**Kick-off: benchtop spin coater with vacuum chuck**

University and start-up labs want to coat wafers and small chips in their own fume hoods. Those hoods have a power outlet nearby but no vacuum or compressed-air line. We will build 150 machines a year.

**What it must do**
- Spin 100 mm silicon wafers, 0.525 mm thick, and chips down to 6 mm square, at up to 8,000 rpm. A wafer must reach that speed within 2 s.
- Hold a wafer laid 1 mm off centre. A power cut must not release a sample that is still turning.
- Keep the bare chuck face within 0.1 mm run-out.
- Let the user add liquid during a run, with a pipette 7 mm across.
- Let a gloved user set multi-step recipes at the machine.
- Shield the user from liquid and broken wafer whenever it spins.

**Where it works**
- At most 230 mm wide, 380 mm deep and 170 mm high, and no more than 3.4 kg, because it gets carried between hoods.
- Photoresist, acetone, isopropanol and water will be spilled in it and over it. If liquid is sucked in, at least 5 ml must be caught before it reaches anything that it can ruin, and the user must be able to see it.
- Power comes from our stock supply: 12 V DC, 5 A, barrel plug 5.5 x 2.5 mm, centre positive. Nothing else is connected.

**Cost and making**
- Factory cost under €700, supply excluded.
- We are a small sheet-metal and machining shop. No single tool may cost more than €1,500, and one person assembles the machines.

---

**What the wafer asks for**

A 100 mm wafer 0.525 mm thick weighs 9.6 g. I size the drive for 10,000 rpm, to have margin over the 8,000 asked. Laid 1 mm off centre, the wafer then pulls sideways with 0.0096 kg x 0.001 m x (1,047 rad/s)² = 10.5 N. That load sets the grip, the bearings and the mount.

Suction must come from inside the machine, and with no compressed air an ejector is out. A small 12 V diaphragm pump gives about 55 kPa and takes 6 W. On a sealing ring with a mean diameter of 40 mm that clamps with 1,253 mm² x 0.055 N/mm² = 69 N. Friction of only 0.2 would hold the off-centre wafer.

I choose a chuck face of 45 mm and let the wafer overhang it by 27.5 mm, so that liquid at its edge stays far from the suction port. A 90 mm chuck would support more of the wafer. But 12 mm thick in the same polypropylene it has 7e-5 kg m², against about 2.8e-5 for my whole rotor with a wafer. At 4,000 rpm/s, the ramp in the brief, it alone takes 0.029 N m of the motor's 0.05 peak.

Chips are smaller than that ring. Separate chucks would each need a hub and a locking screw, and a key to change them. Instead, three caps push over the one chuck and narrow the suction to rings of 3.5, 8 and 22 mm bore. The smallest holds a 6 mm chip with 0.95 N, while the chip, 0.5 mm off centre, pulls with 0.024 N.

**Getting a motor under a wet bowl**

A bought frameless outrunner of 1,100 rpm/V runs to 13,200 rpm unloaded on 12 V, so it can drive the chuck directly. A 5,000 rpm/s ramp takes 2.8e-5 x 524 = 0.015 N m, and drag perhaps as much again. At 10,000 rpm that is 0.03 x 1,047 = 31 W, which fits a 60 W supply with the pump running.

The obvious place for the motor is under the bowl. With the same bowl depth and the same room below the wafer, that lifts everything by 18 mm and brings the height to 169.5 mm, half a millimetre inside the limit, with nothing left for tolerances. So the motor stands up through the bowl's floor, inside a closed collar. The collar has an O-ring to the bowl and a lip seal on the spindle. The chuck's skirt hangs about 8 mm down over it, so thrown liquid has to climb to find the seal.

The centres of two 685 bearings lie 10.5 mm apart, with the wafer 26.5 mm above the upper one. The 10.5 N becomes 37 N on the upper bearing and 26.5 N on the lower. This load turns with the rotor and circles the outer rings, so those are pressed and retained, while the inner rings slide on the spindle under a wave washer's 8 N.

The spindle is 420 stainless, hardened and ground where the seals run, with a 2.6 mm bore for the suction. Its 12 mm flange carries the chuck's hub. A tilt of 0.01 mm across that flange grows to about 0.04 mm across the 45 mm face, so this seat must run true. A cone-point screw in a V groove pulls the hub down onto it and lets the chuck come off for cleaning.

A 5 mm aluminium plate ties motor, bowl and vacuum connection together. Its four arms reach spacers placed beside the folds of the case floor, where the sheet is stiff.

**Bowl and lid**

An 18 cm tempered-glass pan lid is a cheap bought part with a steel band, and its maker can drill it before tempering. Acrylic would be easier to cut, but acetone crazes it. The lid settles the bowl at 180 mm inside, which leaves 40 mm round a wafer.

A pressed bowl needs a draw tool beyond our €1,500. Spinning 1.5 mm aluminium needs only a mandrel, and a PTFE coat lets resist wipe off. The rim overlaps the cover's opening, and a bead of polysulfide sealant under it keeps spills out and braces the bowl.

A stainless port with an 8 mm hole stays clamped in the glass. The lid's knob caps it and unscrews for dispensing. At 150 a year the knob's finger shape does not pay for a mould, so it is sintered in nylon.

**Liquid in the suction line**

The passage from spindle to hose is a plain elbow with no pocket, so sucked-in liquid is carried on to one trap. Inside the case nobody would look at it, so it hangs on the rear wall, 40 mm out, with a translucent screw-on cup. A float shuts the way to the pump at about 7 ml, and a PTFE membrane behind it stops water mist. Acetone and isopropanol wet porous PTFE and can pass, so the pump needs a test with them.

The vent valve and the vacuum sensor open into the cup's air. The valve is held shut by its spring, so losing power does not vent the sample.

**Case, controls and making**

The case is two folded blanks of 1 mm steel, painted. They have roughly 0.18 m² of sheet, so another half millimetre would add 0.7 kg and take the machine to about 3.8 kg, over the limit. A 30 degree slope carries a 2.8 inch display, one push-and-turn knob and two buttons, all on one board.

Round machined parts are turned. The vacuum block and the trap head are milled from aluminium bar. The solvents meet mainly polypropylene, EPDM, PTFE, glass and stainless steel. Pump, motor, bearings, seals, display and fittings are bought.

**One person's order of work**

Press the nuts and standoffs into the base. Build motor, plate and vacuum block as one unit on the bench and lower it in. Add trap, pump and hoses, then driver board and wires. Fix the control board behind the slope and screw the cover down. Screw the collar to the bowl, lower both over the motor, whose base centres them, and fit three screws. Gun in the sealant. Fit the chuck, lock it and measure its run-out. Lid and labels follow.

**Check against the brief**

- Size: met. 200 wide, 342 deep over trap and front screw heads, 152 high over the lid knob, against 230, 380 and 170 mm.
- Mass: not shown yet. The parts add up to about 3.1 kg against 3.4 kg, by estimate and without the lid lock; to be weighed with it.
- 8,000 rpm within 2 s: 1.6 s at the planned ramp by calculation; to be tested.
- Wafer 1 mm off centre: 69 N x 0.2 = 13.8 N of friction against 10.5 N by calculation; to be tested. At 30 kPa, where the spindle is to be braked, only 7.5 N is left, so for 10,000 rpm that threshold must rise.
- Chips of 6 mm: to be tested. The stretched ring is 5.7 mm outside, so the chip must lie within about 0.5 mm of centre to seal.
- Power cut: the valve stays shut, but leakage during run-down is to be tested.
- Run-out of 0.1 mm: to be tested on each machine.
- 7 mm pipette: met, 8 mm hole.
- Recipes with gloves: display and controls are there; the firmware is separate work, so to be tested.
- Shielding: missed with the lid off. Bowl and glass cover the wafer, but only a label asks for the lid; nothing stops a run without it. Before release it needs a lid lock that allows no start with the lid off and frees the lid only once the chuck stands, even after a power cut; this has to be tested. A switch that brakes the chuck would not do: from 10,000 rpm at the motor's peak torque that takes 2.8e-5 x 1,047 / 0.05 = 0.6 s, with the wafer uncovered. The glass also needs a test with a breaking wafer.
- 5 ml of liquid, visible: met on volume, about 7 ml in a translucent cup; the float's shut-off is to be tested. Sight of it is missed from the front, where the case hides the cup. On a side wall the trap would make the machine 200 + 40 = 240 mm wide, 10 mm too much, so before the case is released I ask the buyer whether turning the machine to look is enough.
- Solvents: the materials are chosen for them; soak tests to come. Control knob and button caps are nylon, because acetone dissolves the usual ABS. The anodised collar would not stand strong acid or alkali. Spills over the controls are not kept out: gaps of 0.35 mm round the button caps lead to the control board, and the display lies bare. Both need a polyester film over them, and the knob's shaft a seal. Vapour can enter by the floor's slots and reach the pump's brushed motor, which sparks; before release it needs a brushless pump and a switch safe in vapour.
- Supply: plug and voltage met. The planned ramp fits 60 W by calculation; the peak current is to be tested.
- €700: not costed. The pan lid, the bought motor and pump, the spun bowl and the absence of moulds serve it.
- Tools and labour: the processes avoid moulds and press tools; tool prices and assembly time are not costed.

The model does not have the lid lock, the film and shaft seal for the controls, the brushless pump or the vapour-safe switch yet.

Some weak spots stay open. The mount's lowest resonance is estimated at 186 Hz, against 167 Hz at 10,000 rpm, and it relies on the sealant's stiffness, so the first machine needs a tap test. Until that shows more room, the firmware must stop at 8,000 rpm, or 133 Hz. The bowl has no drain and must be wiped. Changing the bowl means cutting the bead. Whether both suit the buyer is still to be asked. With the sealing ring at the thick end of its tolerance, a wafer may rest a few hundredths above the chuck face; the groove must then be cut deeper.

design.py (build123d, millimetres) builds the pieces and their assembly, and ends with product, the parts list, where each made piece names the folder of its shop programs. Its other words: bodies: what moves as one, the first standing still; joins: how the copies of a body hold; joints: a tree, each at 0 in the pose drawn; after: joints that move first; holds_by: the pair that keeps a setting, or hand, or load; loose: taken away before the rest moves; stops: copies that meet at the end of a range; loops: pins that close a linkage; cables: drawn only; order: each copy with the way it comes from, and how far; show: about six seconds of the product at work; comes_out: pulls right out; along: threaded on before the wire is fixed; beside: lies by the product; bends: pressed aside as the other moves; in_place: wound, tied or threaded where it sits; yearly: how many are made in a year; spec: the ratings, loads, sizes and flows of such a product; drives: what moves each axis; tools: tool points with their payload; harnesses: wires and cables with their ends, holds and runs, cut to length. Part 1 of 4:

FILE: design.py
"""Benchtop spin coater with a vacuum chuck and its own pump."""

import math

from build123d import *


def polar(radius, angle):
    return radius * math.cos(math.radians(angle)), radius * math.sin(math.radians(angle))


def ring_of(count, circle, first):
    return [polar(circle / 2, first + 360 * k / count) for k in range(count)]


def corners(wide, deep, x=0, y=0):
    return [(x + i * wide / 2, y + j * deep / 2) for j in (-1, 1) for i in (-1, 1)]


def tan(angle):
    return math.tan(math.radians(angle))


def tapped(size, entered):
    """Depth of a blind thread: what screws into it, and the tap's lead."""
    return entered + TAP_LEAD * PITCH[size]


# ---- Holes, edges and gaskets
EDGE_BREAK, LEAD_IN = 0.3, 0.5  # chamfers of machined pieces
SEAL_LEAD_L, SEAL_LEAD = 1, 0.3  # the taper on an end that is pressed in or takes a seal
M2_5, M3, M4, M5, M6 = 2.5, 3, 4, 5, 6
PITCH = {3: 0.5, 4: 0.7, 5: 0.8, 6: 1, 12: 1, 36: 1.5}  # of each thread
TAP_LEAD, CHIP_ROOM = 2.5, 1.5  # in pitches: the tap's unfinished turns, and the drilled hole beyond them
M2_5_CLEAR, M3_CLEAR, M4_CLEAR = 2.7, 3.4, 4.5
M3_SINK, M4_SINK = 6.9, 9.2  # countersinks for ISO 10642
M3_HEAD_CLEAR = 7  # passes a button head
GLUE_PLAY = 0.04  # of a bonded round seat
HEAD_SUNK = 0.1
BOARD_HOLE = 3.2
LEAD_HOLE, SWITCH_LEAD_HOLE = 1, 1.1
HEADER_PITCH = 2.54
PLUG_KINDS = {"JST VH": (3.96, 1.7), "JST XH": (2.5, LEAD_HOLE), "JST PH": (2, 0.75), "pins": (HEADER_PITCH, LEAD_HOLE)}  # pitch and hole of a board's header
CLINCH_M3_HOLE, CLINCH_M5_HOLE = 4.2, 6.4
CLINCH_M3_D, CLINCH_M3_H, CLINCH_M5_D, CLINCH_M5_H, CLINCH_SHANK_L = 6.3, 1.5, 8.7, 2, 0.9
SPRING_PIN_WALL, SPRING_PIN_TAPER, SPRING_PIN_SLOT = 0.2, 0.2, 0.12  # ISO 8752, in diameters
M3_WASHER_BORE, M3_WASHER_D, M3_WASHER_T = 3.2, 7, 0.5
GROOVE_WIDE, GROOVE_DEEP = 1.25, 0.8  # an O-ring's groove in a face, in cords
SEAL_WASHER_D, SEAL_WASHER_BORE, SEAL_WASHER_T, SEAL_WASHER_LIP = 6.3, 4.1, 1, 0.1  # bonded seal: a steel ring, whose rubber lip stands proud on both sides
M5_WASHER_BORE, M5_WASHER_D, M5_WASHER_T = 5.3, 10, 1
M6_WASHER_BORE, M6_WASHER_D, M6_WASHER_T = 6.4, 12, 1.6

# ---- Case; its heights count from its underside
CASE_W, CASE_D, CASE_H = 200, 300, 95
FRONT_H = 63
SLOPE = 30
SLOPE_RUN = (CASE_H - FRONT_H) / tan(SLOPE)
SHEET = 1
BEND_R = 0.8
BEND = BEND_R + SHEET
WALL_H = CASE_H - SHEET
FLANGE = 10
FLANGE_GAP = 0.5
LIP_W = 198
SCREW_INSET = 5
SCREW_X = CASE_W / 2 - SCREW_INSET
TOP_SCREW_Y, TOP_SCREW_PITCH = 65.5, 112
FRONT_SCREW_H = 55.5
TOP_SCREWS = [(side * SCREW_X, TOP_SCREW_Y + k * TOP_SCREW_PITCH) for side in (-1, 1) for k in range(3)]
FRONT_SCREWS = [(side * SCREW_X, SCREW_INSET) for side in (-1, 0, 1)] + [(side * SCREW_X, FRONT_SCREW_H) for side in (-1, 1)]
REAR_FLANGE, REAR_FLANGE_FROM, REAR_LAP_GAP = 11, 3.5, 0.2
REAR_SCREWS = [(side * (CASE_W / 2 - REAR_FLANGE + SCREW_INSET), 84) for side in (-1, 1)]
SOCKET_AT = (-80, 32)
ROCKER_AT = (SOCKET_AT[0], 60)
EXHAUST_AT = (68, 9)
VENTS_AT, VENT_L, VENT_W, VENT_PITCH, VENTS = (-27, 65), 30, 3, 8, 11
INLETS = 9  # slots like the vents, in the floor under the driver board
FOOT_H, FOOT_W, FOOT_SOLE, FOOT_CORNER, FOOT_INSET = 5, 12.7, 10.2, 0.8, 8.5
FEET = corners(CASE_W - 2 * FOOT_INSET, CASE_D - SHEET - 2 * FOOT_INSET, 0, (CASE_D + SHEET) / 2)
FLOOR_Z = FOOT_H + SHEET
TOP_Z = FOOT_H + CASE_H
LABEL_T = 0.1
WARNING_LABEL, WARNING_AT = (57, 19), (-56, 70.5)
FRONT_LABEL, FRONT_LABEL_AT = (68, 21.5), (55, 13)

# ---- Spindle drive, from the floor up
AXIS_Y = 198
SPACER_L, SPACER_AF = 15, 7
SPACERS = corners(166, 110)  # beside the floor's folds, where it is stiff
PLATE_D, PLATE_T, PLATE_THREAD = 120, 5, 3
ARM_ROOT_D, ARM_TIP_D, ARM_FILLET = 90, 12, 6  # an arm tapers from the plate's disc to each spacer
PLATE_RECESS = 1  # centres the motor
PLATE_BORE = 14  # centres the vacuum block
PLATE_Z = FLOOR_Z + SPACER_L
MOTOR_LEAD_Y, HALL_LEAD_Y = -12.5, -17  # where the leads leave the winding and the Hall board
LEAD_BUSH_Y, LEAD_BUSH_D, LEAD_BUSH_BORE, LEAD_BUSH_FLANGE = -15, 10, 8.5, 11.5  # on the dry side of the collar's seals
MOTOR_Z = PLATE_Z + PLATE_T - PLATE_RECESS
MOTOR_BASE_D, MOTOR_BASE_T = 37.9, 4  # its rim centres the drip collar
MOTOR_NOTCH_W = 10  # passes the leads
MOTOR_SCREWS = ring_of(4, 25, 45)
STATOR_BORE, MOTOR_TUBE_H, MOTOR_SHOULDER_D = 14, 15.5, 14.8
MOTOR_TUBE_D = STATOR_BORE - GLUE_PLAY
STATOR_D, STATOR_HUB_D, STATOR_STACK, STATOR_MID, STATOR_TEETH = 28, 17, 6.5, 10, 12
TOOTH_W, TOOTH_SHOE, TOOTH_GAP = 2.2, 0.7, 1.5
COIL_ROWS = [(8.6, 1), (12.8, 1.9)]  # radius on the tooth, and the copper's thickness there
CROSSOVER_BORE, CROSSOVER_D, CROSSOVER_H = 15, 18.5, 0.8  # the wires from coil to coil
MOTOR_LEAD_Z = MOTOR_Z + STATOR_MID - STATOR_STACK / 2 - COIL_ROWS[-1][1]
MAGNETS, MAGNET_W, MAGNET_H, MAGNET_T = 14, 5.2, 7, 1.7
HALL_FROM, HALL_TO, HALL_ARC, HALL_T = 13.7, 18.3, 80, 0.6  # the sensors' board, under the magnets' ends
HALL_R, HALL_CHIP, HALLS = 15.2, (1.3, 2.9, 1), 3
HALL_STEP = 360 / HALLS / (MAGNETS / 2)
HALL_ANGLE, HALL_PIN_R, HALL_PIN_ANGLE, HALL_PIN_PROUD = -90, 16, 30, 1  # the middle sensor faces a slot of the stator
HALL_PINS = [polar(HALL_PIN_R, HALL_ANGLE + side * HALL_PIN_ANGLE) for side in (-1, 1)]
MOTOR_PIN_D, MOTOR_PIN_L, MOTOR_PIN_SEAT = 1.5, 4, 1.6  # two pins place the Hall board and one keys the stator, which sets the commutation
STATOR_PIN_H, STATOR_PIN_PROUD, STATOR_KEYWAY_DEPTH = 8, 0.6, 0.7  # between the bearings
FIRST_TOOTH = 180 / STATOR_TEETH
BELL_WINDOWS, BELL_WINDOW_D, BELL_EDGE = ring_of(6, 20.5, 30), 5.5, 1
BELL_D, BELL_FROM, BELL_H, BELL_ROOF, BELL_LEDGE, AIR_GAP = 35, 6, 18, 2, 0.5, 0.3  # the magnets stand against the ledge
BOSS_D, BOSS_H, BOSS_PLAY = 13, 5, 0.015
MAGNET_R = STATOR_D / 2 + AIR_GAP
BELL_BORE = 2 * (MAGNET_R + MAGNET_T) + GLUE_PLAY
BEARING_BORE, BEARING_D, BEARING_W, BEARING_INNER_D, BEARING_SHOULDER = 5, 11, 5, 6.9, 9.8  # size 685
BEARING_OUTER_BORE = 7.1
BEARING_BALLS, BEARING_BALL_D, RACEWAY_R = 9, 1.6, 0.82  # the balls hold the two rings together along the axis
BEARING_PITCH_R = (BEARING_BORE + BEARING_D) / 4
BEARING_SEAT = BEARING_D - 0.01  # unbalance circles the outer rings, so both are pressed to their shoulders, with retaining compound
BEARING_PLAY = 0.005  # the inner rings turn with that load, and slide on the spindle
PRELOAD_BORE, PRELOAD_D, PRELOAD_T, PRELOAD_H, PRELOAD_WAVES = 5.1, 7.9, 0.1, 0.4, 3  # wave washer as fitted; it is 0.6 high when free
BACKING_D, BACKING_T = 10, 0.2  # the shim between it and the circlip is picked from 0.1 to 0.3, for 6 to 10 N
SHIM_BORE, SHIM_D, SHIM_T = 5.05, 6.8, 0.5
PRELOAD_STACK = SHIM_T + PRELOAD_H + BACKING_T
CIRCLIP_GROOVE, CIRCLIP_GROOVE_W, CIRCLIP_T = 4.8, 0.7, 0.6  # DIN 471
CIRCLIP_W, CIRCLIP_OFFSET, CIRCLIP_GAP = 0.9, 0.2, 0.8
CIRCLIP_LUGS, CIRCLIP_EYE_D, CIRCLIP_EYES = (4.2, 4.7), 1, [(-1.25, -3.7), (1.25, -3.7)]
SPINDLE_Z = MOTOR_Z + BELL_H + BOSS_H  # underside of its flange
SPINDLE_D, SPINDLE_L = BEARING_BORE - BEARING_PLAY, 31  # ground to g4 for the bearings
TRACK_D, TRACK_L = 4, 5.6  # the lip seal's track, which the bearings pass without touching
SPINDLE_BORE = 2.6  # straight through, so that a 1.5 rod clears chuck and spindle
SPINDLE_RELIEF_W, SPINDLE_RELIEF = CIRCLIP_GROOVE_W, 0.1  # run-out for the wheel at both sides of the flange
CENTRE_W, CENTRE_ANGLE, DRILL_POINT = 0.2, 60, 140  # seats for the centres in both mouths
SPINDLE_FLANGE_D, SPINDLE_FLANGE_T = 12, 4.5  # the collar's seal runs on it, and the chuck's hub sits on it
SPINDLE_HEAD_L, SPINDLE_HEAD_BORE = 8.5, 3.5
HUB_BORE, SPINDLE_HEAD_PLAY = 8, 0.01  # the chuck's hub is reamed H7
SPINDLE_HEAD_D = HUB_BORE - SPINDLE_HEAD_PLAY
VEE_H, VEE_DEPTH, VEE_ROOT_W = 2.6, 0.6, 0.6  # a 90 degree groove round the head, above the flange
CHUCK_SCREW_L, CHUCK_SCREW_TIP, CHUCK_SCREW_H = 8, 0.5, 2.8  # its cone bears on the groove's upper flank and draws the hub down
CHUCK_SCREW_FROM = SPINDLE_HEAD_D / 2 - VEE_DEPTH + CHUCK_SCREW_H - VEE_H + (CHUCK_SCREW_TIP - VEE_ROOT_W) / 2
CIRCLIP_DROP = SPINDLE_Z - MOTOR_Z + PRELOAD_STACK + CIRCLIP_T - CIRCLIP_GROOVE_W  # from the flange to the groove, whose lower flank takes the preload
SPINDLE_FLAT, SPINDLE_FLAT_L = 0.3, 3  # for the set screw
SET_SCREW_L, SET_SCREW_KEY, SET_SCREW_EDGE = 4, 1.5, 0.35
BLOCK_W, BLOCK_L, BLOCK_H, BLOCK_CORNER = 18, 54, 12, 3
BLOCK_SPIGOT_H, PILOT_PLAY = 1.5, 0.05
BLOCK_SCREWS = [(-22, 0), (22, 0)]
BLOCK_GRIP, BLOCK_COUNTERBORE = 8, 6.5
THROAT_D, THROAT_DEPTH, THROAT_CONE, PORT_DEPTH, PORT_PAST = 7, 5.5, 118, 6.5, 1  # the drill's point is a funnel into the port
HATCH_PLAY, HATCH_SLOT = 2, (12, 35)  # the floor's opening, through which block and barb come out
SEAL_D, SEAL_W, SEAL_WALL, SEAL_PRESS = 10, 4, 1, 0.05
SEAL_LIP_T, SEAL_LIP_L, SEAL_LIP_BACK = 0.6, 0.5, 0.8

# ---- Bowl and drip collar
BOWL_D, BOWL_T, BOWL_RIM_D = 180, 1.5, 187
BOWL_CORNER, BOWL_FLARE = 25, 1.5
RIM_Z = TOP_Z + 3.5
BOWL_Z = PLATE_Z + PLATE_T  # it lies flat on the plate
BOWL_H = RIM_Z - BOWL_Z
BOWL_OPENING = 184.5  # in the cover, where the rim overlaps it, and in the top flanges
RIM_SEAL_D = 188  # a bead of sealant blends the rim into the cover; it cures to the gap as built, and braces the rim with about 1,000 N/mm
RIM_SEAL_H = RIM_Z - BOWL_T - TOP_Z
BOWL_SCREWS = ring_of(3, 104, 26)
COLLAR_Z = BOWL_Z + BOWL_T
COLLAR_BORE, COLLAR_D, COLLAR_H, COLLAR_ROOF = 38, 41.5, 18, 1.5  # a closed cap over the motor
NECK_BORE, NECK_D, NECK_H = 15, 22, 24
NECK_SEAL_D, NECK_SEAL_W = 18, 3
COLLAR_FLANGE_D, COLLAR_FLANGE_T, COLLAR_SPIGOT = 62, 8, 1.3
COLLAR_RING_BORE, COLLAR_RING_CORD = 55, 1.5  # seals on the bowl's floor, outside the screws
COLLAR_SCREWS, COLLAR_SCREW_L = ring_of(3, 49, 90), 6  # from below, into blind holes
COLLAR_TAPPED = tapped(M3, COLLAR_SCREW_L - BOWL_T)
BOWL_HOLE = 41.7

# ---- Chuck and adapters
CHUCK_Z = 64.5  # its face
CHUCK_D, CHUCK_STEP, CHUCK_TAPER = 45, 12, 5  # wafer chuck for wafers to 100 mm, which overhang it so that no liquid reaches its port
CHUCK_SKIRT_D, CHUCK_PORT, CHUCK_PORT_MOUTH = 49, 2, 3.2
CHUCK_H, CHUCK_SKIRT_BORE, CHUCK_SKIRT_DEPTH, CHUCK_NECK_BORE = 27.5, 44, 10, 25
CHUCK_RING_SEAT, CHUCK_RING_CORD = 37.5, 2.45  # the ring of 36 x 2.5 is stretched on this seat, which thins its cord
CHUCK_GROOVE_W, CHUCK_GROOVE_DEPTH = 2.75, 2.1  # about 50 N squeeze the soft ring by 14 %, until the wafer lies on the face
HUB_Z = SPINDLE_Z + SPINDLE_FLANGE_T
HUB_D, HUB_L, HUB_PRESS = 18, 9, 0.1
HUB_KNURL_L = 5  # carries the torque; the plain band above it seals in the chuck
CHUCK_ROOF = CHUCK_Z - HUB_Z - HUB_L
HUB_RING_H, HUB_RING_CORD, HUB_GROOVE_D, HUB_GROOVE_W = 6.3, 1.5, 10.4, 2  # above the set screw
ADAPTER_D, ADAPTER_SOCKET, ADAPTER_ROOF, ADAPTER_H, ADAPTER_PLAY = 52, 10, 3, 17, 0.15
ADAPTER_EDGE, ADAPTER_LEAD, ADAPTER_LEAD_L = 1, 0.7, 2
GRIP_RING_CORD, GRIP_RING_H, GRIP_GROOVE_D, GRIP_GROOVE_W = 1, 4, 46.75, 1.5  # centres the adapter, and grips the chuck with about 12 N
ADAPTERS = {"small": (3.5, 1, 7.5, 1.5), "medium": (8, 1.5, 15, 2), "large": (22, 1.5, 29, 2)}  # ring bore, cord, nose, port
RING_STRETCH = 0.2  # its seat is so much larger than the ring's bore
ADAPTER_AT = {"small": (-58, 366), "medium": (-4, 366), "large": (50, 366)}  # on the bench behind the case

# ---- Lid; its heights count from the bowl's rim
LID_D = 187
BAND_T, BAND_H, BAND_LIP_D = 0.5, 5.5, 183
BAND_SKIRT_D, BAND_SKIRT_H, BAND_HEM_D, BAND_BEND = 176, 5, 171, 1
GLASS_T, GLASS_EDGE, GLASS_RIM_W, DOME_R = 4, 1, 5, 250
GLASS_R, GLASS_RIM_TOP = LID_D / 2 - BAND_T, BAND_H - BAND_T
DOME_CENTRE = GLASS_RIM_TOP - math.sqrt(DOME_R**2 - (BAND_LIP_D / 2 - BAND_T) ** 2)
DOME_TOP = DOME_CENTRE + DOME_R
GLASS_HOLE = 16
GLASS_HOLE_TOP = DOME_CENTRE + math.sqrt(DOME_R**2 - (GLASS_HOLE / 2) ** 2)
DISPENSE_HOLE, DISPENSE_THREAD, DISPENSE_THREAD_L, DISPENSE_L = 8, 12, 8, 20  # the port that the knob caps
DISPENSE_FLANGE_D, DISPENSE_FLANGE_T, DISPENSE_FLATS = 24, 3, 22  # a spanner holds it
DISPENSE_SHANK_D, DISPENSE_SHANK_L = 14, 6.5  # the nut draws the washer against its shoulder, which sets the rubber's squeeze
DISPENSE_NOSE_D, DISPENSE_NOSE_L = 10.6, 4  # the knob tightens on its end, clear of the nut
LID_RUBBER_T, LID_RUBBER_SQUEEZE, LID_BUSH_L = 1.5, 0.3, 3.4  # on both sides of the glass; together they hold about 5 N m
DISPENSE_Z = GLASS_HOLE_TOP + LID_RUBBER_T - LID_RUBBER_SQUEEZE - DISPENSE_SHANK_L
LID_WASHER_BORE, LID_WASHER_T = 12.2, 2
LID_NUT_AF, LID_NUT_T = 14, 2  # holds the port in the glass
EYELET_R, EYELET_ANGLE = 54.5, -25
EYELET_TILT = math.degrees(math.asin(EYELET_R / DOME_R))
EYELET_D, EYELET_BORE, EYELET_HOLE, EYELET_H = 10, 4.5, 5.5, 1.3
EYELET_L, EYELET_FLARE = GLASS_T + 0.45, (1.8, 0.4)  # flared under the glass
KNOB_SKIRT_D, KNOB_LIP, KNOB_WALL = 72, 2.7, 2
KNOB_SEAT = DOME_CENTRE + math.sqrt(DOME_R**2 - (KNOB_SKIRT_D / 2) ** 2)
KNOB_H, KNOB_CROWN_R, KNOB_EDGE, KNOB_POSE = 28.5, 200, 0.8, 4
KNOB_ROWS = [  # height, half length, half width, how pointed the ends are, shift toward the blunt end
    (KNOB_LIP, 35.6, 35.6, 0, 0),
    (6.5, 29.3, 29.3, 0, 0.3),
    (10.5, 23.8, 23.2, 0.1, 1.2),
    (15, 21.5, 18.8, 0.25, 2.4),
    (19.5, 23.3, 16.5, 0.4, 2.5),
    (24, 27.5, 17, 0.5, 0.8),
    (29, 34.5, 19.8, 0.5, -2.5),
]
KNOB_NOTCH_W, KNOB_NOTCH_H, KNOB_NOTCH_ANGLE = 5, 1.9, 218
KNOB_HOLLOW_D = 44
KNOB_GAP = 0.5  # under the skirt, so that the knob does not bend the glass
INSERT_D, INSERT_L, INSERT_PLAY = 15, 11, 0.4  # a blind cap, knurled, and set in epoxy
INSERT_DEPTH, INSERT_TAPPED = 9, 7.5
KNOB_HOLLOW_H = DISPENSE_Z + DISPENSE_L - INSERT_DEPTH - KNOB_SEAT
BUSH_T, BUSH_TIGHT = 1, 0.2  # tight in the glass and on the port

# ---- Controls; x across, then up the slope from its lower edge, then out of it
PANEL_MID = 30.6
PANEL_SCREWS = corners(111, 46.7, 0, PANEL_MID)
WINDOW_W, WINDOW_H, WINDOW_X = 58, 44, -5.3
CONTROLS_X = 41
ENCODER_AT = (CONTROLS_X, 36)
BUTTONS = [(CONTROLS_X, 23), (CONTROLS_X, 14.3)]
ENCODER_HOLE, BUTTON_HOLE = 7.6, 7
PANEL_STANDOFF_L, PANEL_STANDOFF_AF = 10, 5.5
BOARD_T, BOARD_CORNER = 1.6, 2
CONTROL_BOARD = (119, 55)
CONTROL_PLUGS = {"link": ("JST XH", 6, 1, (-33, 19)), "program": ("pins", 5, 1, (14, 19))}  # kind, pins in a row, rows, place on the board's back
BOARD_FACE = -SHEET - PANEL_STANDOFF_L
DISPLAY_BOARD, DISPLAY_BOARD_X = (85, 50), -9.9
DISPLAY_GLASS, DISPLAY_GLASS_X = (69.2, 50, 3.1), -8.2
DISPLAY_SCREWS = corners(76, 44, -8.4, PANEL_MID)
DISPLAY_SPACER, DISPLAY_SPACER_D, DISPLAY_NUT_AF, DISPLAY_NUT_H = 4, 6, 5, 2
DISPLAY_GASKET_T = 2  # foam that keeps spills off the control board; the screen squeezes it to 1.3
DISPLAY_GASKET_FROM, DISPLAY_GASKET_TO = 0.5, 3  # outside the window's edge
HEADER_X, HEADER_PINS, HEADER_PIN_W, HEADER_TAIL = -50.4, 14, 0.64, 1.5
HEADER = [(HEADER_X, PANEL_MID + (k - (HEADER_PINS - 1) / 2) * HEADER_PITCH) for k in range(HEADER_PINS)]
ENCODER_BODY, ENCODER_BUSH, ENCODER_BUSH_L = (12, 13.2, 6.5), 7, 5
ENCODER_SHAFT, ENCODER_SHAFT_L, ENCODER_FLAT, ENCODER_FLAT_L, ENCODER_PUSH = 6, 15, 4.5, 7, 0.5
ENCODER_PINS = [(-2.5, -7.5), (0, -7.5), (2.5, -7.5), (-2.5, 7), (2.5, 7)]
ENCODER_LUGS, ENCODER_LUG_SLOT = [(-5.6, 0), (5.6, 0)], (2.8, 1.5)
ENCODER_LUG, ENCODER_PIN, ENCODER_KNEE, ENCODER_KNEE_H = (0.6, 2.1, 5), (0.8, 0.4, 5), (0.8, 3, 0.4), 1.7
ENCODER_STEM, ENCODER_BORE, ENCODER_WELL, ENCODER_CORNER = 5, 5.1, 3, 0.8
ENCODER_SEAT = BOARD_FACE + ENCODER_BODY[2]
DIAL_GAP, DIAL_H, DIAL_SKIRT_D, DIAL_SKIRT_H, DIAL_ROOT_D, DIAL_TOP_D, DIAL_EDGE = 1, 15, 14.5, 3, 12, 10.5, 1
DIAL_CAP_D, DIAL_CAP_T, DIAL_CAP_PROUD, DIAL_MARK_W, DIAL_MARK_FROM = 9.2, 1, 0.2, 0.8, 0.7
DIAL_FLUTES, DIAL_FLUTE_D, DIAL_FLUTE_DEPTH = 16, 1.5, 0.25
DIAL_RECESS_D = 9  # clears the encoder's bush
SWITCH_W, SWITCH_BODY_H, SWITCH_H, SWITCH_HEAD, SWITCH_HEAD_L, SWITCH_TRAVEL = 6, 3.5, 7.3, 2.4, 3, 0.25
SWITCH_PINS = corners(6.5, 4.5)
SWITCH_PIN, SWITCH_KNEE, SWITCH_KNEE_H = (0.3, 0.7, 4.8), (0.8, 0.7, 0.3), 1.3
SWITCH_STEM, SWITCH_STEM_L, SWITCH_BORE = 3.5, 1.6, 3.6
BUTTON_D, BUTTON_PROUD, BUTTON_EDGE = 6.3, 1.5, 0.4
BUTTON_SOCKET = SWITCH_HEAD - 0.06
BUTTON_SEAT = BOARD_FACE + SWITCH_H - SWITCH_HEAD_L

# ---- Driver board and inlet
DRIVER_BOARD, DRIVER_AT = (90, 70), (-42, 60)
DRIVER_SCREWS = corners(82, 62)
BRAKE_RESISTOR_AT, BRAKE_LEAD_PITCH, BRAKE_LEAD_HOLE = (3, 29), 5, 1.2
BRAKE_FUSE_AT, BRAKE_FUSE_LEADS, BRAKE_FUSE_HOLE = (BRAKE_RESISTOR_AT[0], 21.5), [(2.55, -0.6), (-2.55, 0.6)], 0.7
FLOOR_STANDOFF_L = 6  # from the underside of the floor
STANDOFF_Z = FOOT_H + FLOOR_STANDOFF_L
DRIVER_PLUGS = {  # kind, pins in a row, rows, place on the board
    "power": ("JST VH", 2, 1, (-29, 28)),
    "motor": ("JST VH", 3, 1, (26, 28)),
    "pump": ("JST XH", 2, 1, (37, -21)),
    "link": ("JST XH", 6, 1, (-24, -29)),
    "program": ("pins", 3, 2, (5, -30)),
    "trap": ("JST XH", 5, 1, (22, -30)),
    "hall": ("JST PH", 5, 1, (17, -11.5)),
}
SOCKET_D, SOCKET_FLATS, SOCKET_L, SOCKET_PLAY = 12, 11, 14, 0.2
SOCKET_FLANGE_D, SOCKET_FLANGE_H, SOCKET_MOUTH, SOCKET_DEPTH, SOCKET_TAG_L = 13.8, 2, 6.3, 10, 4.5
SOCKET_TAG, SOCKET_PIN_L, SOCKET_PIN_NOSE, SOCKET_NUT_AF, SOCKET_NUT_H = (2.2, 0.4), 9, 0.7, 14, 4.3
SOCKET_TAGS = [(0, 0), (0, -4)]  # centre pin, sleeve
PLUG_D, PLUG_BORE, PLUG_L, PLUG_GRIP_D, PLUG_GRIP_L, PLUG_TAIL_L = 5.5, 2.5, 9.5, 9.5, 18, 8  # barrel 5.5 x 2.5
PLUG_SHOULDER_L, PLUG_TAIL_ROOT, PLUG_TAIL_END = 2, 6.4, 4.8
ROCKER_RIM, ROCKER_CUT, ROCKER_DEPTH, ROCKER_TILT = (21, 15, 2), (19.2, 13), 12.5, 10
ROCKER_TABS, ROCKER_TAB, ROCKER_TAB_L = [0, 7], (0.8, 4.8), 7.5
ROCKER_BODY, ROCKER_WELL, ROCKER_WELL_DEPTH, ROCKER_CORNER = (18.9, 12.7), (16.9, 11.3), 4.6, 1
ROCKER_WEDGE = [(9.4, -0.8), (9.4, -8), (10.15, -2.9)]  # snaps behind the wall
ROCKER_L, ROCKER_W, ROCKER_ABOVE, ROCKER_BELOW = 16.6, 11, 1.3, 2
ROCKER_PIVOT_D, ROCKER_PIVOT_L, ROCKER_PLAY = 1.2, 12.1, 0.1
TIE_MOUNT_W, TIE_MOUNT_T, TIE_MOUNT_H, TIE_BRIDGE, TIE_SLOT_H = 12.5, 1, 3.5, (4, 7), 1.5
STUD_AT, STUD_L = (-55, 270), 8  # bonds the case to the supply's minus; the paint is masked round it
STUD_LUG_T = 0.8
LOCK_NUT_AF, LOCK_NUT_HEX_H, LOCK_NUT_D, LOCK_NUT_H = 5.5, 2.4, 5.2, 4
TIE_MOUNTS = [(-72, 198, 0), (-72, 128, 0), (-16, 130, 0), (54, 13, 90), (10, 13, 90),
              (77, 198, 0), (90, 198, 0), (83, 100, 0), (-54, 128, 0), (64, 198, 0)]  # place and turn

# ---- Vacuum supply
PUMP_AT = (34, 52)
PUMP_D, PUMP_MOTOR_L, PUMP_TAG_X, PUMP_TAG_L = 28, 33, 9, 4
PUMP_EDGE, PUMP_BOSS_D, PUMP_BOSS_L, PUMP_TAG = 1, 8, 2, (0.5, 2.8)
PUMP_SHAFT_D, PUMP_SHAFT_PLAY, PUMP_WALL = 2, 0.06, 1.5
PUMP_CASE_L, PUMP_DECK_T, DIAPHRAGM_T, PUMP_PLATE_T, PUMP_HEAD_T = 22, 3.5, 1, 2.5, 4  # stacked on the motor's face
DIAPHRAGM_WALL, DIAPHRAGM_SQUEEZE, PUMP_BREATHER_Z = 0.5, 0.2, 4
PUMP_PLATE_Z = PUMP_CASE_L + DIAPHRAGM_T - DIAPHRAGM_SQUEEZE
PUMP_HEAD_Z = PUMP_PLATE_Z + PUMP_PLATE_T
PUMP_TOP = PUMP_HEAD_Z + PUMP_HEAD_T
PUMP_BOLTS, PUMP_BOLT_D, PUMP_BOLT_L, PUMP_POST_D = ring_of(3, 23, 0), 2, 20, 4.4
CRANK_D, CRANK_L, CRANK_GAP, CRANK_PIN_D, CRANK_PIN_L, CRANK_TILT = 10, 5, 0.3, 1.6, 10.5, 12
WOBBLE_T, WOBBLE_ARM_W, WOBBLE_HUB_D, WOBBLE_HUB_L = 1.6, 5, 4.6, 7
WOBBLE_Z, WOBBLE_BALL_D, WOBBLE_STOP_D = 15, 4, 2.4  # it rocks about its ball, under a boss
PISTON_R, PISTON_ANGLES = 7.5, (60, 180, 300)
PISTONS = [polar(PISTON_R, angle) for angle in PISTON_ANGLES]
PISTON_BORE, PISTON_D, PISTON_H, PISTON_STEM_D, PISTON_BEAD_D, PISTON_BEAD_H = 11, 9, 4, 2.4, 3.6, 1.8
INLET_VALVE_R, INLET_VALVE_D, INLET_HOLE_PITCH = 9, 6, 3.4
OUTLET_VALVE_D, OUTLET_VALVE_T, OUTLET_GROOVE = 3.6, 0.3, (3.5, 1.8, 1.5)  # a groove leads from each cup to this sleeve
UMBRELLA_T, UMBRELLA_RIM_T, UMBRELLA_STEM_D, UMBRELLA_BEAD_D, UMBRELLA_BEAD_H, PUMP_HOLE_D = 0.6, 0.25, 1.2, 1.8, 0.5, 1.5
OUTLET_ROOM_D, INLET_ROOM_BORE, INLET_ROOM_D, PUMP_ROOM_H = 7, 11, 23, 2.5
PUMP_NOZZLES, PUMP_NOZZLE_D, PUMP_NOZZLE_L = [(0, INLET_VALVE_R), (0, 0)], 4.6, 8  # inlet, outlet
FILTER_D, FILTER_L, FILTER_WALL, FILTER_NOZZLE_L = 10, 13, 1, 8
FILTER_SLEEVE_L = 17  # a short hose from the pump's inlet
MEMBRANE_D, MEMBRANE_L, MEMBRANE_T = 6, 9.5, 0.6
HOSE_BORE, HOSE_D, BARB_BORE = 4, 6, 2.5
BARB_THREAD, BARB_THREAD_L, BARB_HEX, BARB_HEX_H, BARB_TAIL = 5, 4.5, 8, 4, 14
BARB_RIDGES, BARB_CREST_D, BARB_ROOT_D, BARB_NECK_L = 3, 4.8, 3.8, 2.8
ELBOW_W, ELBOW_H, ELBOW_TAIL_H, ELBOW_HEX, ELBOW_HEX_H, ELBOW_BORE = 8, 9, 5, 7, 3, 2.7  # it swivels on its hollow screw
BRACKET_W, BRACKET_L, BRACKET_CORNER = 58, 40, 3
SADDLE_W, SADDLE_H, PUMP_AXIS_H = 22, 8, 19
GROMMETS = corners(44, 22)
GROMMET_D, GROMMET_HOLE, GROMMET_LIP = 10, 7, 2
PUMP_WASHER_BORE, PUMP_WASHER_D, PUMP_WASHER_T = 3.2, 9, 0.8
TIE_Y, TIE_W, TIE_T, TIE_HEAD, TIE_HEAD_GAP = 10, 3.6, 1.2, (6.4, 6.2, 4.4), 0.2
BRACKET_Z = FLOOR_Z + GROMMET_LIP
PUMP_Z = BRACKET_Z + PUMP_AXIS_H

# ---- Liquid trap, outside the rear wall; places are across from the cup's axis, and up from the head's underside
TRAP_AT = (40.5, 41)
TRAP_X, TRAP_L, TRAP_W, TRAP_H = 9, 68, 40, 30
TRAP_SCREWS, TRAP_SCREW_L = [(-20, 5), (32.5, 5)], 8
TRAP_TAPPED = tapped(M4, TRAP_SCREW_L - SHEET)
TRAP_WINDOW, TRAP_WINDOW_AT = (57.5, 20, 5), (13.25, 19.5)  # the fittings reach through it into the case
TRAP_CEILING = 13
INLET_AT, OUTLET_AT = (-9.5, 24), (6, 24)
CROSS_Y, CROSS_H, CROSS_L, CROSS_PLUG_L = 9, 18, 40, 8  # the gallery of valve and sensor
SENSOR_AT, VALVE_AT = (17.5, CROSS_H), (33.5, CROSS_H)
RISER_X, RISER_D = 4.5, 2.8  # joins that gallery to the air in the cup, on the chuck's side of the float
GALLERY_D, GALLERY_PAST = BARB_THREAD - PITCH[BARB_THREAD], 2.5  # inlet and outlet run past their branches
PORT_TAPPED, CROSS_TAPPED = tapped(BARB_THREAD, BARB_THREAD_L), tapped(M6, CROSS_PLUG_L - M6_WASHER_T)
CUP_THREAD, CUP_THREAD_L, CUP_D, CUP_BORE, CUP_H, CUP_FLOOR = 36, 7, 34, 28, 31, 3  # holds 7 ml when the float shuts
CUP_TAPPED = tapped(CUP_THREAD, CUP_THREAD_L)
CUP_THREAD_PAST = 1  # the thread runs on under the head
CUP_KNURL_L = 9  # the fingers turn it; the level shows above
CUP_RING_BORE, CUP_RING_CORD, CUP_REBATE = 30, 1.5, 1.3  # seals on the ceiling, so the thread stays dry
STEM_L, STEM_BORE, STEM_NECK_D, STEM_NECK_W = 6.5, 2.5, 3.9, 1.1  # the M5 ends of dip tube and float guide
STEM_TAPPED = tapped(M5, STEM_L)
DIP_D, DIP_L = 7, 12  # ends 9 under the guide's intake, 5 beside its closed wall and 3 above the level at which the float shuts
DIP_KEY, DIP_KEY_DEPTH, DIP_MOUTH_L = 4, 4, 9  # a hexagon key turns it; the wide mouth slows the air to 4 m/s
GUIDE_D, GUIDE_L, GUIDE_BORE, GUIDE_DEPTH, GUIDE_CONE = 14, 26, 10.5, 13.5, 118  # the drill's point is the float's seat
GUIDE_NECK_D, GUIDE_NECK_L = 6.5, 3  # the air is taken in round this neck, right under the ceiling
GUIDE_AIR_D, GUIDE_AIR_HOLES = 2.5, ring_of(6, 9.5, 0)  # lead it down to the seat, so slowly that it does not lift the float
GUIDE_PIN_D, GUIDE_PIN_L, GUIDE_PIN_H = 2, GUIDE_D, 2  # carries the float; a slotted rod turns the guide by it
FLOAT_D = 10
FLOAT_REST = GUIDE_PIN_H + (GUIDE_PIN_D + FLOAT_D) / 2
FLOAT_RISE = GUIDE_DEPTH + GUIDE_BORE / 2 / tan(GUIDE_CONE / 2) - FLOAT_D / 2 / math.sin(math.radians(GUIDE_CONE / 2)) - FLOAT_REST
VALVE_AF, VALVE_HEX_H, VALVE_D, VALVE_H = 13, 7, 16, 26
VALVE_ORIFICE, VALVE_SEAT_D, VALVE_SEAT_H, VALVE_STROKE = 1.5, 2.5, 3, 0.8
VALVE_ROOM_D, VALVE_ROOM_H, VALVE_AIR_H, VALVE_AIR_D = 8, 4, 4, 2
ARMATURE_D, ARMATURE_L, ARMATURE_PLAY = 5, 12, 0.1
SENSOR_AF, SENSOR_HEX_H, SENSOR_D, SENSOR_H, SENSOR_BORE = 12, 5, 11, 20, 1.5
LEAD_INSET = 3  # the leads of valve and sensor leave their sides so far from the end

SPACER_SPOTS = [(x, AXIS_Y + y) for x, y in SPACERS]
DRIVER_SPOTS = [(DRIVER_AT[0] + x, DRIVER_AT[1] + y) for x, y in DRIVER_SCREWS]
PUMP_SPOTS = [(PUMP_AT[0] + x, PUMP_AT[1] + y) for x, y in GROMMETS]
TRAP_SPOTS = [(TRAP_AT[0] + x, TRAP_AT[1] + z) for x, z in TRAP_SCREWS]

UP = (Align.CENTER, Align.CENTER, Align.MIN)
DOWN = (Align.CENTER, Align.CENTER, Align.MAX)
FLIP = Rot(180, 0, 0)
SLOPE_FACE = Location((0, 0, FRONT_H), (SLOPE, 0, 0))
WOBBLE_PLACE = Pos(0, 0, WOBBLE_Z) * Rot(0, -CRANK_TILT, 0)
STATOR_PIN_PLACE = Pos(0, STATOR_BORE / 2 + STATOR_PIN_PROUD, STATOR_PIN_H) * Rot(-90, 0, 0)
BLOCK_PORT = Pos(0, BLOCK_W / 2, -PORT_DEPTH) * Rot(-90, 0, 0)
CHUCK_SCREW_PLACE = Pos(0, 0, CHUCK_SCREW_H) * Rot(-90, 0, 0)
CROSS_PLACE = Pos(TRAP_X + TRAP_L / 2, CROSS_Y, CROSS_H) * Rot(0, 90, 0)
EYELET_PLACE = Pos(0, 0, DOME_CENTRE) * Rot(0, 0, EYELET_ANGLE) * Rot(0, EYELET_TILT, 0) * Pos(0, 0, DOME_R)


# ======== Sketches and features that several pieces share
def profile(*points):
    """Half section of a round piece, as (radius, height)."""
    with BuildSketch(Plane.XZ) as section:
        Polygon(*points, align=None)
    return section.sketch

def strip(plane, points, radii, thickness):
    """Section of bent sheet: one face runs through the points, the metal lies to its left, and each corner has an inside radius."""
    face = [Vector(p) for p in points]
    ways = [(b - a).normalized() for a, b in zip(face, face[1:])]
    lefts = [Vector(-way.Y, way.X) for way in ways]
    back = [p + (a + b) * (thickness / (1 + a.dot(b))) for p, a, b in zip(face, lefts[:1] + lefts, lefts + lefts[-1:])]
    with BuildSketch(plane) as section:
        Polygon(*face, *reversed(back), align=None)
        for k, radius in enumerate(radii, 1):
            inside, outside = (back[k], face[k]) if ways[k - 1].cross(ways[k]).Z > 0 else (face[k], back[k])
            fillet(section.vertices().sort_by_distance(inside)[0], radius)
            fillet(section.vertices().sort_by_distance(outside)[0], radius + thickness)
    return section.sketch


def fold(start, end, out, up, reach):
    """A square flange on the sheet's edge from start to end: it leaves along out, turns toward up and stands reach high."""
    plane = Plane(origin=start, x_dir=out, z_dir=Vector(out).cross(Vector(up)))
    along = Vector(end) - Vector(start)
    with BuildPart() as flange:
        extrude(strip(plane, [(-SHEET, 0), (BEND, 0), (BEND, reach)], [BEND_R], SHEET), amount=along.length, dir=along.normalized())
    return flange.part


def leaf(height, long, wide, pointed, shift):
    """A level section of the lid knob: a circle at the skirt, a leaf at the grip."""
    turns = [polar(1, angle) for angle in range(0, 360, 15)]
    points = [Vector(shift + long * c, wide * s * (1 - pointed * c * c), height) for c, s in turns]
    return Face(Wire([Edge.make_spline(points, periodic=True, parameters=list(range(len(points) + 1)))]))


def sleeve(bore, outside, length):
    with BuildPart() as ring:
        Cylinder(outside / 2, length, align=UP)
        Hole(bore / 2)
    return ring.part


def hexagon(across, bore, length):
    with BuildPart() as bar:
        with BuildSketch():
            RegularPolygon(across / 2, 6, major_radius=False, rotation=30)
            Circle(bore / 2, mode=Mode.SUBTRACT)
        extrude(amount=length)
    return bar.part


def blind_thread(size, depth, drilled=None):
    """What drill and tap take out, from the face downward."""
    with BuildPart() as hole:
        Cylinder(size / 2, depth, align=DOWN)
        Cylinder((size - PITCH[size]) / 2, drilled or depth + CHIP_ROOM * PITCH[size], align=DOWN)
    return hole.part


def face_groove(bore, cord):
    """The room of an O-ring, from the face upward."""
    return sleeve(bore, bore + 2 * GROOVE_WIDE * cord, GROOVE_DEEP * cord)


def plug_holes(plugs):
    with BuildSketch() as holes:
        for kind, pins, rows, place in plugs.values():
            pitch, hole = PLUG_KINDS[kind]
            with Locations(place), GridLocations(pitch, pitch, pins, rows):
                Circle(hole / 2)
    return holes.sketch


# ======== Case
def side_outline():
    """The flat of a side wall, as (y, z): front foot, rear foot, rear top, top of the slope, foot of the slope."""
    inset = SHEET + BEND
    rear, top = CASE_D - inset - REAR_LAP_GAP, CASE_H - inset
    return [(inset, BEND), (rear, BEND), (rear, top), (SLOPE_RUN + inset * tan(SLOPE / 2), top), (inset, FRONT_H - inset * tan((90 - SLOPE) / 2))]


def make_base():
    half, flat = CASE_W / 2, CASE_W / 2 - BEND
    front, rear = SHEET + BEND, CASE_D - BEND
    toe, heel, rear_top, brow, chin = (Vector(half, y, z) for y, z in side_outline())
    rise, inward = Vector(0, 0, 1), (-1, 0, 0)
    with BuildPart() as base:
        # one side wall with its rear, top, slope and front flanges, then its twin
        with BuildSketch(Plane.YZ.offset(half - SHEET)):
            Polygon(*side_outline(), align=None)
        extrude(amount=SHEET)
        add(fold((flat, toe.Y, 0), (flat, heel.Y, 0), (1, 0, 0), rise, BEND + SHEET))
        edges = [(heel + rise * (REAR_FLANGE_FROM - BEND), rear_top), (rear_top, brow), (brow, chin), (chin, toe + rise * (FLANGE - BEND))]
        for (start, end), reach in zip(edges, (REAR_FLANGE, FLANGE, FLANGE, FLANGE)):
            way = (end - start).normalized()
            add(fold(start + way * FLANGE_GAP, end - way * FLANGE_GAP, (0, way.Z, -way.Y), inward, reach))
        mirror(about=Plane.YZ)
        # floor, front lip and rear wall
        with Locations((0, (front + rear) / 2)):
            Box(2 * flat, rear - front, SHEET, align=UP)
        add(fold((-flat, front, 0), (flat, front, 0), (0, -1, 0), rise, FLANGE))
        add(fold((-flat, rear, 0), (flat, rear, 0), (0, 1, 0), rise, WALL_H))
        with Locations((0, 1.5 * SHEET, FLANGE)):
            Box(LIP_W, SHEET, FLANGE - BEND - FLANGE_GAP, align=DOWN)
        with Locations((0, CASE_D - SHEET / 2, WALL_H)):
            Box(CASE_W, SHEET, WALL_H - BEND - FLANGE_GAP, align=DOWN)
        # floor: screws, standoffs, stud, the vacuum block's hatch and air inlets
        with BuildSketch():
            with Locations(SPACER_SPOTS):
                Circle(M4_CLEAR / 2)
            with Locations(DRIVER_SPOTS + PUMP_SPOTS):
                Circle(CLINCH_M3_HOLE / 2)
            with Locations(STUD_AT):
                Circle(M3 / 2)
            with Locations((0, AXIS_Y)):
                RectangleRounded(BLOCK_L + 2 * HATCH_PLAY, BLOCK_W + 2 * HATCH_PLAY, BLOCK_CORNER)
                RectangleRounded(*HATCH_SLOT, BLOCK_CORNER, align=(Align.CENTER, Align.MIN))
            with Locations(DRIVER_AT), GridLocations(VENT_PITCH, 0, INLETS, 1):
                SlotOverall(VENT_L, VENT_W, rotation=90)
        extrude(amount=SHEET, mode=Mode.SUBTRACT)
        # top flanges: clinch nuts, and room for the bowl
        with BuildSketch(Plane.XY.offset(WALL_H)):
            with Locations(TOP_SCREWS):
                Circle(CLINCH_M3_HOLE / 2)
            with Locations((0, AXIS_Y)):
                Circle(BOWL_OPENING / 2)
        extrude(amount=-SHEET, mode=Mode.SUBTRACT)
        # clinch nuts in the front and rear flanges
        with BuildSketch(Plane.XZ.offset(-SHEET)):
            with Locations(FRONT_SCREWS):
                Circle(CLINCH_M3_HOLE / 2)
        extrude(amount=-SHEET, mode=Mode.SUBTRACT)
        with BuildSketch(Plane.XZ.offset(SHEET + REAR_LAP_GAP - CASE_D)):
            with Locations(REAR_SCREWS):
                Circle(CLINCH_M3_HOLE / 2)
        extrude(amount=SHEET, mode=Mode.SUBTRACT)
        # rear wall: screws, socket, rocker, exhaust, trap and vents
        with BuildSketch(Plane.XZ.offset(-CASE_D)):
            with Locations(SOCKET_AT):
                Circle((SOCKET_D + SOCKET_PLAY) / 2)
                Rectangle(2 * SOCKET_D, SOCKET_FLATS + SOCKET_PLAY, mode=Mode.INTERSECT)
            with Locations(ROCKER_AT):
                Rectangle(*ROCKER_CUT, rotation=90)
            with Locations(EXHAUST_AT):
                Circle(CLINCH_M5_HOLE / 2)
            with Locations(REAR_SCREWS):
                Circle(M3_CLEAR / 2)
            with Locations(TRAP_SPOTS):
                Circle(M4_CLEAR / 2)
            with Locations(TRAP_AT), Locations(TRAP_WINDOW_AT):
                RectangleRounded(*TRAP_WINDOW)
            with Locations(VENTS_AT), GridLocations(VENT_PITCH, 0, VENTS, 1):
                SlotOverall(VENT_L, VENT_W, rotation=90)
        extrude(amount=SHEET, mode=Mode.SUBTRACT)
    return base.part


def make_cover():
    outline = [(CASE_D, CASE_H), (SLOPE_RUN, CASE_H), (0, FRONT_H), (0, 0)]
    with BuildPart() as cover:
        extrude(strip(Plane.YZ, outline, [BEND_R, BEND_R], SHEET), amount=CASE_W / 2, both=True)
        with BuildSketch(Plane.XY.offset(CASE_H)):
            with Locations((0, AXIS_Y)):
                Circle(BOWL_OPENING / 2)
            with Locations(TOP_SCREWS):
                Circle(M3_CLEAR / 2)
        extrude(amount=-SHEET, mode=Mode.SUBTRACT)
        with BuildSketch(Plane(SLOPE_FACE)):
            with Locations((WINDOW_X, PANEL_MID)):
                Rectangle(WINDOW_W, WINDOW_H)
            with Locations(ENCODER_AT):
                Circle(ENCODER_HOLE / 2)
            with Locations(BUTTONS):
                Circle(BUTTON_HOLE / 2)
            with Locations(PANEL_SCREWS):
                Circle(M3_CLEAR / 2)
        extrude(amount=-SHEET, mode=Mode.SUBTRACT)
        with BuildSketch(Plane.XZ):
            with Locations(FRONT_SCREWS):
                Circle(M3_CLEAR / 2)
        extrude(amount=-SHEET, mode=Mode.SUBTRACT)
    return cover.part


def make_foot():
    with BuildPart() as foot:
        with BuildSketch():
            RectangleRounded(FOOT_SOLE, FOOT_SOLE, FOOT_CORNER)
        with BuildSketch(Plane.XY.offset(FOOT_H)):
            RectangleRounded(FOOT_W, FOOT_W, FOOT_CORNER)
        loft()
    return foot.part


def label(wide, high):
    with BuildPart() as film:
        Box(wide, high, LABEL_T, align=UP)
    return film.part


def make_warning_label():
    return label(*WARNING_LABEL)


def make_front_label():
    return label(*FRONT_LABEL)


# ======== Spindle drive
def plate_outline():
    reach = math.hypot(*SPACERS[0])
    flank = math.degrees(math.acos((ARM_ROOT_D - ARM_TIP_D) / 2 / reach))
    (root_x, root_y), (tip_x, tip_y) = polar(ARM_ROOT_D / 2, flank), polar(ARM_TIP_D / 2, flank)
    with BuildSketch() as arm:
        with BuildLine():
            sides = Polyline((reach + tip_x, tip_y), (root_x, root_y), (root_x, -root_y), (reach + tip_x, -tip_y))
            ThreePointArc(sides @ 1, (reach + ARM_TIP_D / 2, 0), sides @ 0)
        make_face()
    with BuildSketch() as outline:
        Circle(PLATE_D / 2)
        with Locations([Rot(0, 0, math.degrees(math.atan2(y, x))) for x, y in SPACERS]):
            add(arm.sketch)
        fillet(outline.vertices().filter_by(lambda corner: corner.Y and math.hypot(corner.X, corner.Y) < reach - ARM_TIP_D), ARM_FILLET)
    return outline.sketch


def make_motor_plate():
    with BuildPart() as plate:
        extrude(plate_outline(), amount=PLATE_T)
        with Locations((0, 0, PLATE_T)):
            CounterBoreHole(PLATE_BORE / 2, (MOTOR_BASE_D + PILOT_PLAY) / 2, PLATE_RECESS)
            with Locations((0, LEAD_BUSH_Y)):
                Hole(LEAD_BUSH_D / 2)
            with Locations(SPACERS):
                CounterSinkHole(M4_CLEAR / 2, M4_SINK / 2, counter_sink_angle=90)
            with Locations(COLLAR_SCREWS):
                Hole(M3_HEAD_CLEAR / 2)
            with Locations(BOWL_SCREWS + BLOCK_SCREWS):
                Hole(PLATE_THREAD / 2)  # tapped
        with Locations([Pos(x, y) * FLIP for x, y in MOTOR_SCREWS]):
            CounterSinkHole(M3_CLEAR / 2, M3_SINK / 2, counter_sink_angle=90)
    return plate.part


def make_lead_bush():
    with BuildPart() as bush:
        Cylinder(LEAD_BUSH_FLANGE / 2, BUSH_T, align=DOWN)
        Cylinder((LEAD_BUSH_D + BUSH_TIGHT) / 2, PLATE_T - PLATE_RECESS, align=UP)
        Hole(LEAD_BUSH_BORE / 2)
    return bush.part


def make_motor_base():
    with BuildPart() as base:
        Cylinder(MOTOR_BASE_D / 2, MOTOR_BASE_T, align=UP)
        chamfer(base.edges().filter_by(GeomType.CIRCLE), EDGE_BREAK)
        Cylinder(MOTOR_SHOULDER_D / 2, STATOR_MID - STATOR_STACK / 2, align=UP)
        Cylinder(MOTOR_TUBE_D / 2, MOTOR_TUBE_H, align=UP)
        with Locations((0, 0, MOTOR_TUBE_H)):
            CounterBoreHole(BEARING_SHOULDER / 2, BEARING_SEAT / 2, BEARING_W)
        Hole(BEARING_SEAT / 2, BEARING_W)
        chamfer(base.edges().group_by(Axis.Z)[-1] + base.edges().group_by(Axis.Z)[0].sort_by(SortBy.LENGTH)[:1], EDGE_BREAK)
        with BuildSketch():
            SlotCenterPoint((0, -MOTOR_BASE_D / 2), (0, LEAD_BUSH_Y), MOTOR_NOTCH_W)
            with Locations(MOTOR_SCREWS):
                Circle(M3 / 2)  # tapped
            with Locations(HALL_PINS):
                Circle(MOTOR_PIN_D / 2)
        extrude(amount=MOTOR_BASE_T, mode=Mode.SUBTRACT)
        with Locations(STATOR_PIN_PLACE):
            Hole(MOTOR_PIN_D / 2, MOTOR_PIN_L)
    return base.part


def make_hall_board():
    """Three latches, 120 electrical degrees apart, give 42 edges a turn at any speed."""
    with BuildPart() as board:
        revolve(profile((HALL_FROM, 0), (HALL_TO, 0), (HALL_TO, HALL_T), (HALL_FROM, HALL_T)), Axis.Z, HALL_ARC)
        with Locations((0, 0, HALL_T)), PolarLocations(HALL_R, HALLS, HALL_ARC / 2 - HALL_STEP, HALLS * HALL_STEP):
            Box(*HALL_CHIP, align=UP)
        with Locations(Rot(0, 0, HALL_ARC / 2 - HALL_ANGLE)), Locations(HALL_PINS):
            Hole(MOTOR_PIN_SEAT / 2)
    return board.part


def make_motor_core():
    with BuildPart() as core:
        with BuildSketch():
            Circle(STATOR_D / 2)
            Circle(STATOR_D / 2 - TOOTH_SHOE, mode=Mode.SUBTRACT)
            with PolarLocations(STATOR_D / 2, STATOR_TEETH):
                Rectangle(4 * TOOTH_SHOE, TOOTH_GAP, mode=Mode.SUBTRACT)
            Circle(STATOR_HUB_D / 2)
            with PolarLocations(STATOR_BORE / 2, STATOR_TEETH, FIRST_TOOTH):
                Rectangle((STATOR_D - STATOR_BORE - TOOTH_SHOE) / 2, TOOTH_W, align=(Align.MIN, Align.CENTER))
            Circle(STATOR_BORE / 2, mode=Mode.SUBTRACT)
            with Locations((0, STATOR_BORE / 2)):
                Rectangle(MOTOR_PIN_SEAT, 2 * STATOR_KEYWAY_DEPTH, mode=Mode.SUBTRACT)
        extrude(amount=STATOR_STACK / 2, both=True)
    return core.part


def coil():
    with BuildPart() as turns:
        for radius, copper in COIL_ROWS:
            with BuildSketch(Plane.YZ.offset(radius)):
                RectangleRounded(TOOTH_W + 2 * copper, STATOR_STACK + 2 * copper, copper)
        loft(ruled=True)
        Box(STATOR_D, TOOTH_W, STATOR_STACK, mode=Mode.SUBTRACT)
    return turns.part


def make_motor_windings():
    turns = coil()
    with BuildPart() as windings:
        with BuildSketch(Plane.XY.offset(-STATOR_STACK / 2)):
            Circle(CROSSOVER_D / 2)
            Circle(CROSSOVER_BORE / 2, mode=Mode.SUBTRACT)
        extrude(amount=-CROSSOVER_H)
        with PolarLocations(0, STATOR_TEETH, FIRST_TOOTH):
            add(turns)
    return windings.part


def make_motor_magnet():
    with BuildPart() as magnet:
        with BuildSketch():
            Circle(MAGNET_R + MAGNET_T)
            Circle(MAGNET_R, mode=Mode.SUBTRACT)
            Rectangle(MAGNET_W, BELL_D, align=(Align.CENTER, Align.MIN), mode=Mode.INTERSECT)
        extrude(amount=MAGNET_H / 2, both=True)
    return magnet.part


def make_motor_bell():
    bore, wall, ledge, ceiling, top = (SPINDLE_D + BOSS_PLAY) / 2, BELL_BORE / 2, STATOR_MID + MAGNET_H / 2, BELL_H - BELL_ROOF, BELL_H + BOSS_H
    section = profile(
        (bore, ceiling), (wall - BELL_LEDGE, ceiling), (wall - BELL_LEDGE, ledge), (wall, ledge), (wall, BELL_FROM), (BELL_D / 2, BELL_FROM),
        (BELL_D / 2, BELL_H - BELL_EDGE), (BELL_D / 2 - BELL_EDGE, BELL_H), (BOSS_D / 2, BELL_H), (BOSS_D / 2, top), (bore, top))
    with BuildPart() as bell:
        revolve(section, Axis.Z)
        with Locations(BELL_WINDOWS):
            Hole(BELL_WINDOW_D / 2)
        with BuildSketch(Plane.YZ):
            with Locations((0, BELL_H + BOSS_H / 2)):
                Circle(M3 / 2)  # tapped
        extrude(amount=BOSS_D, mode=Mode.SUBTRACT)
    return bell.part
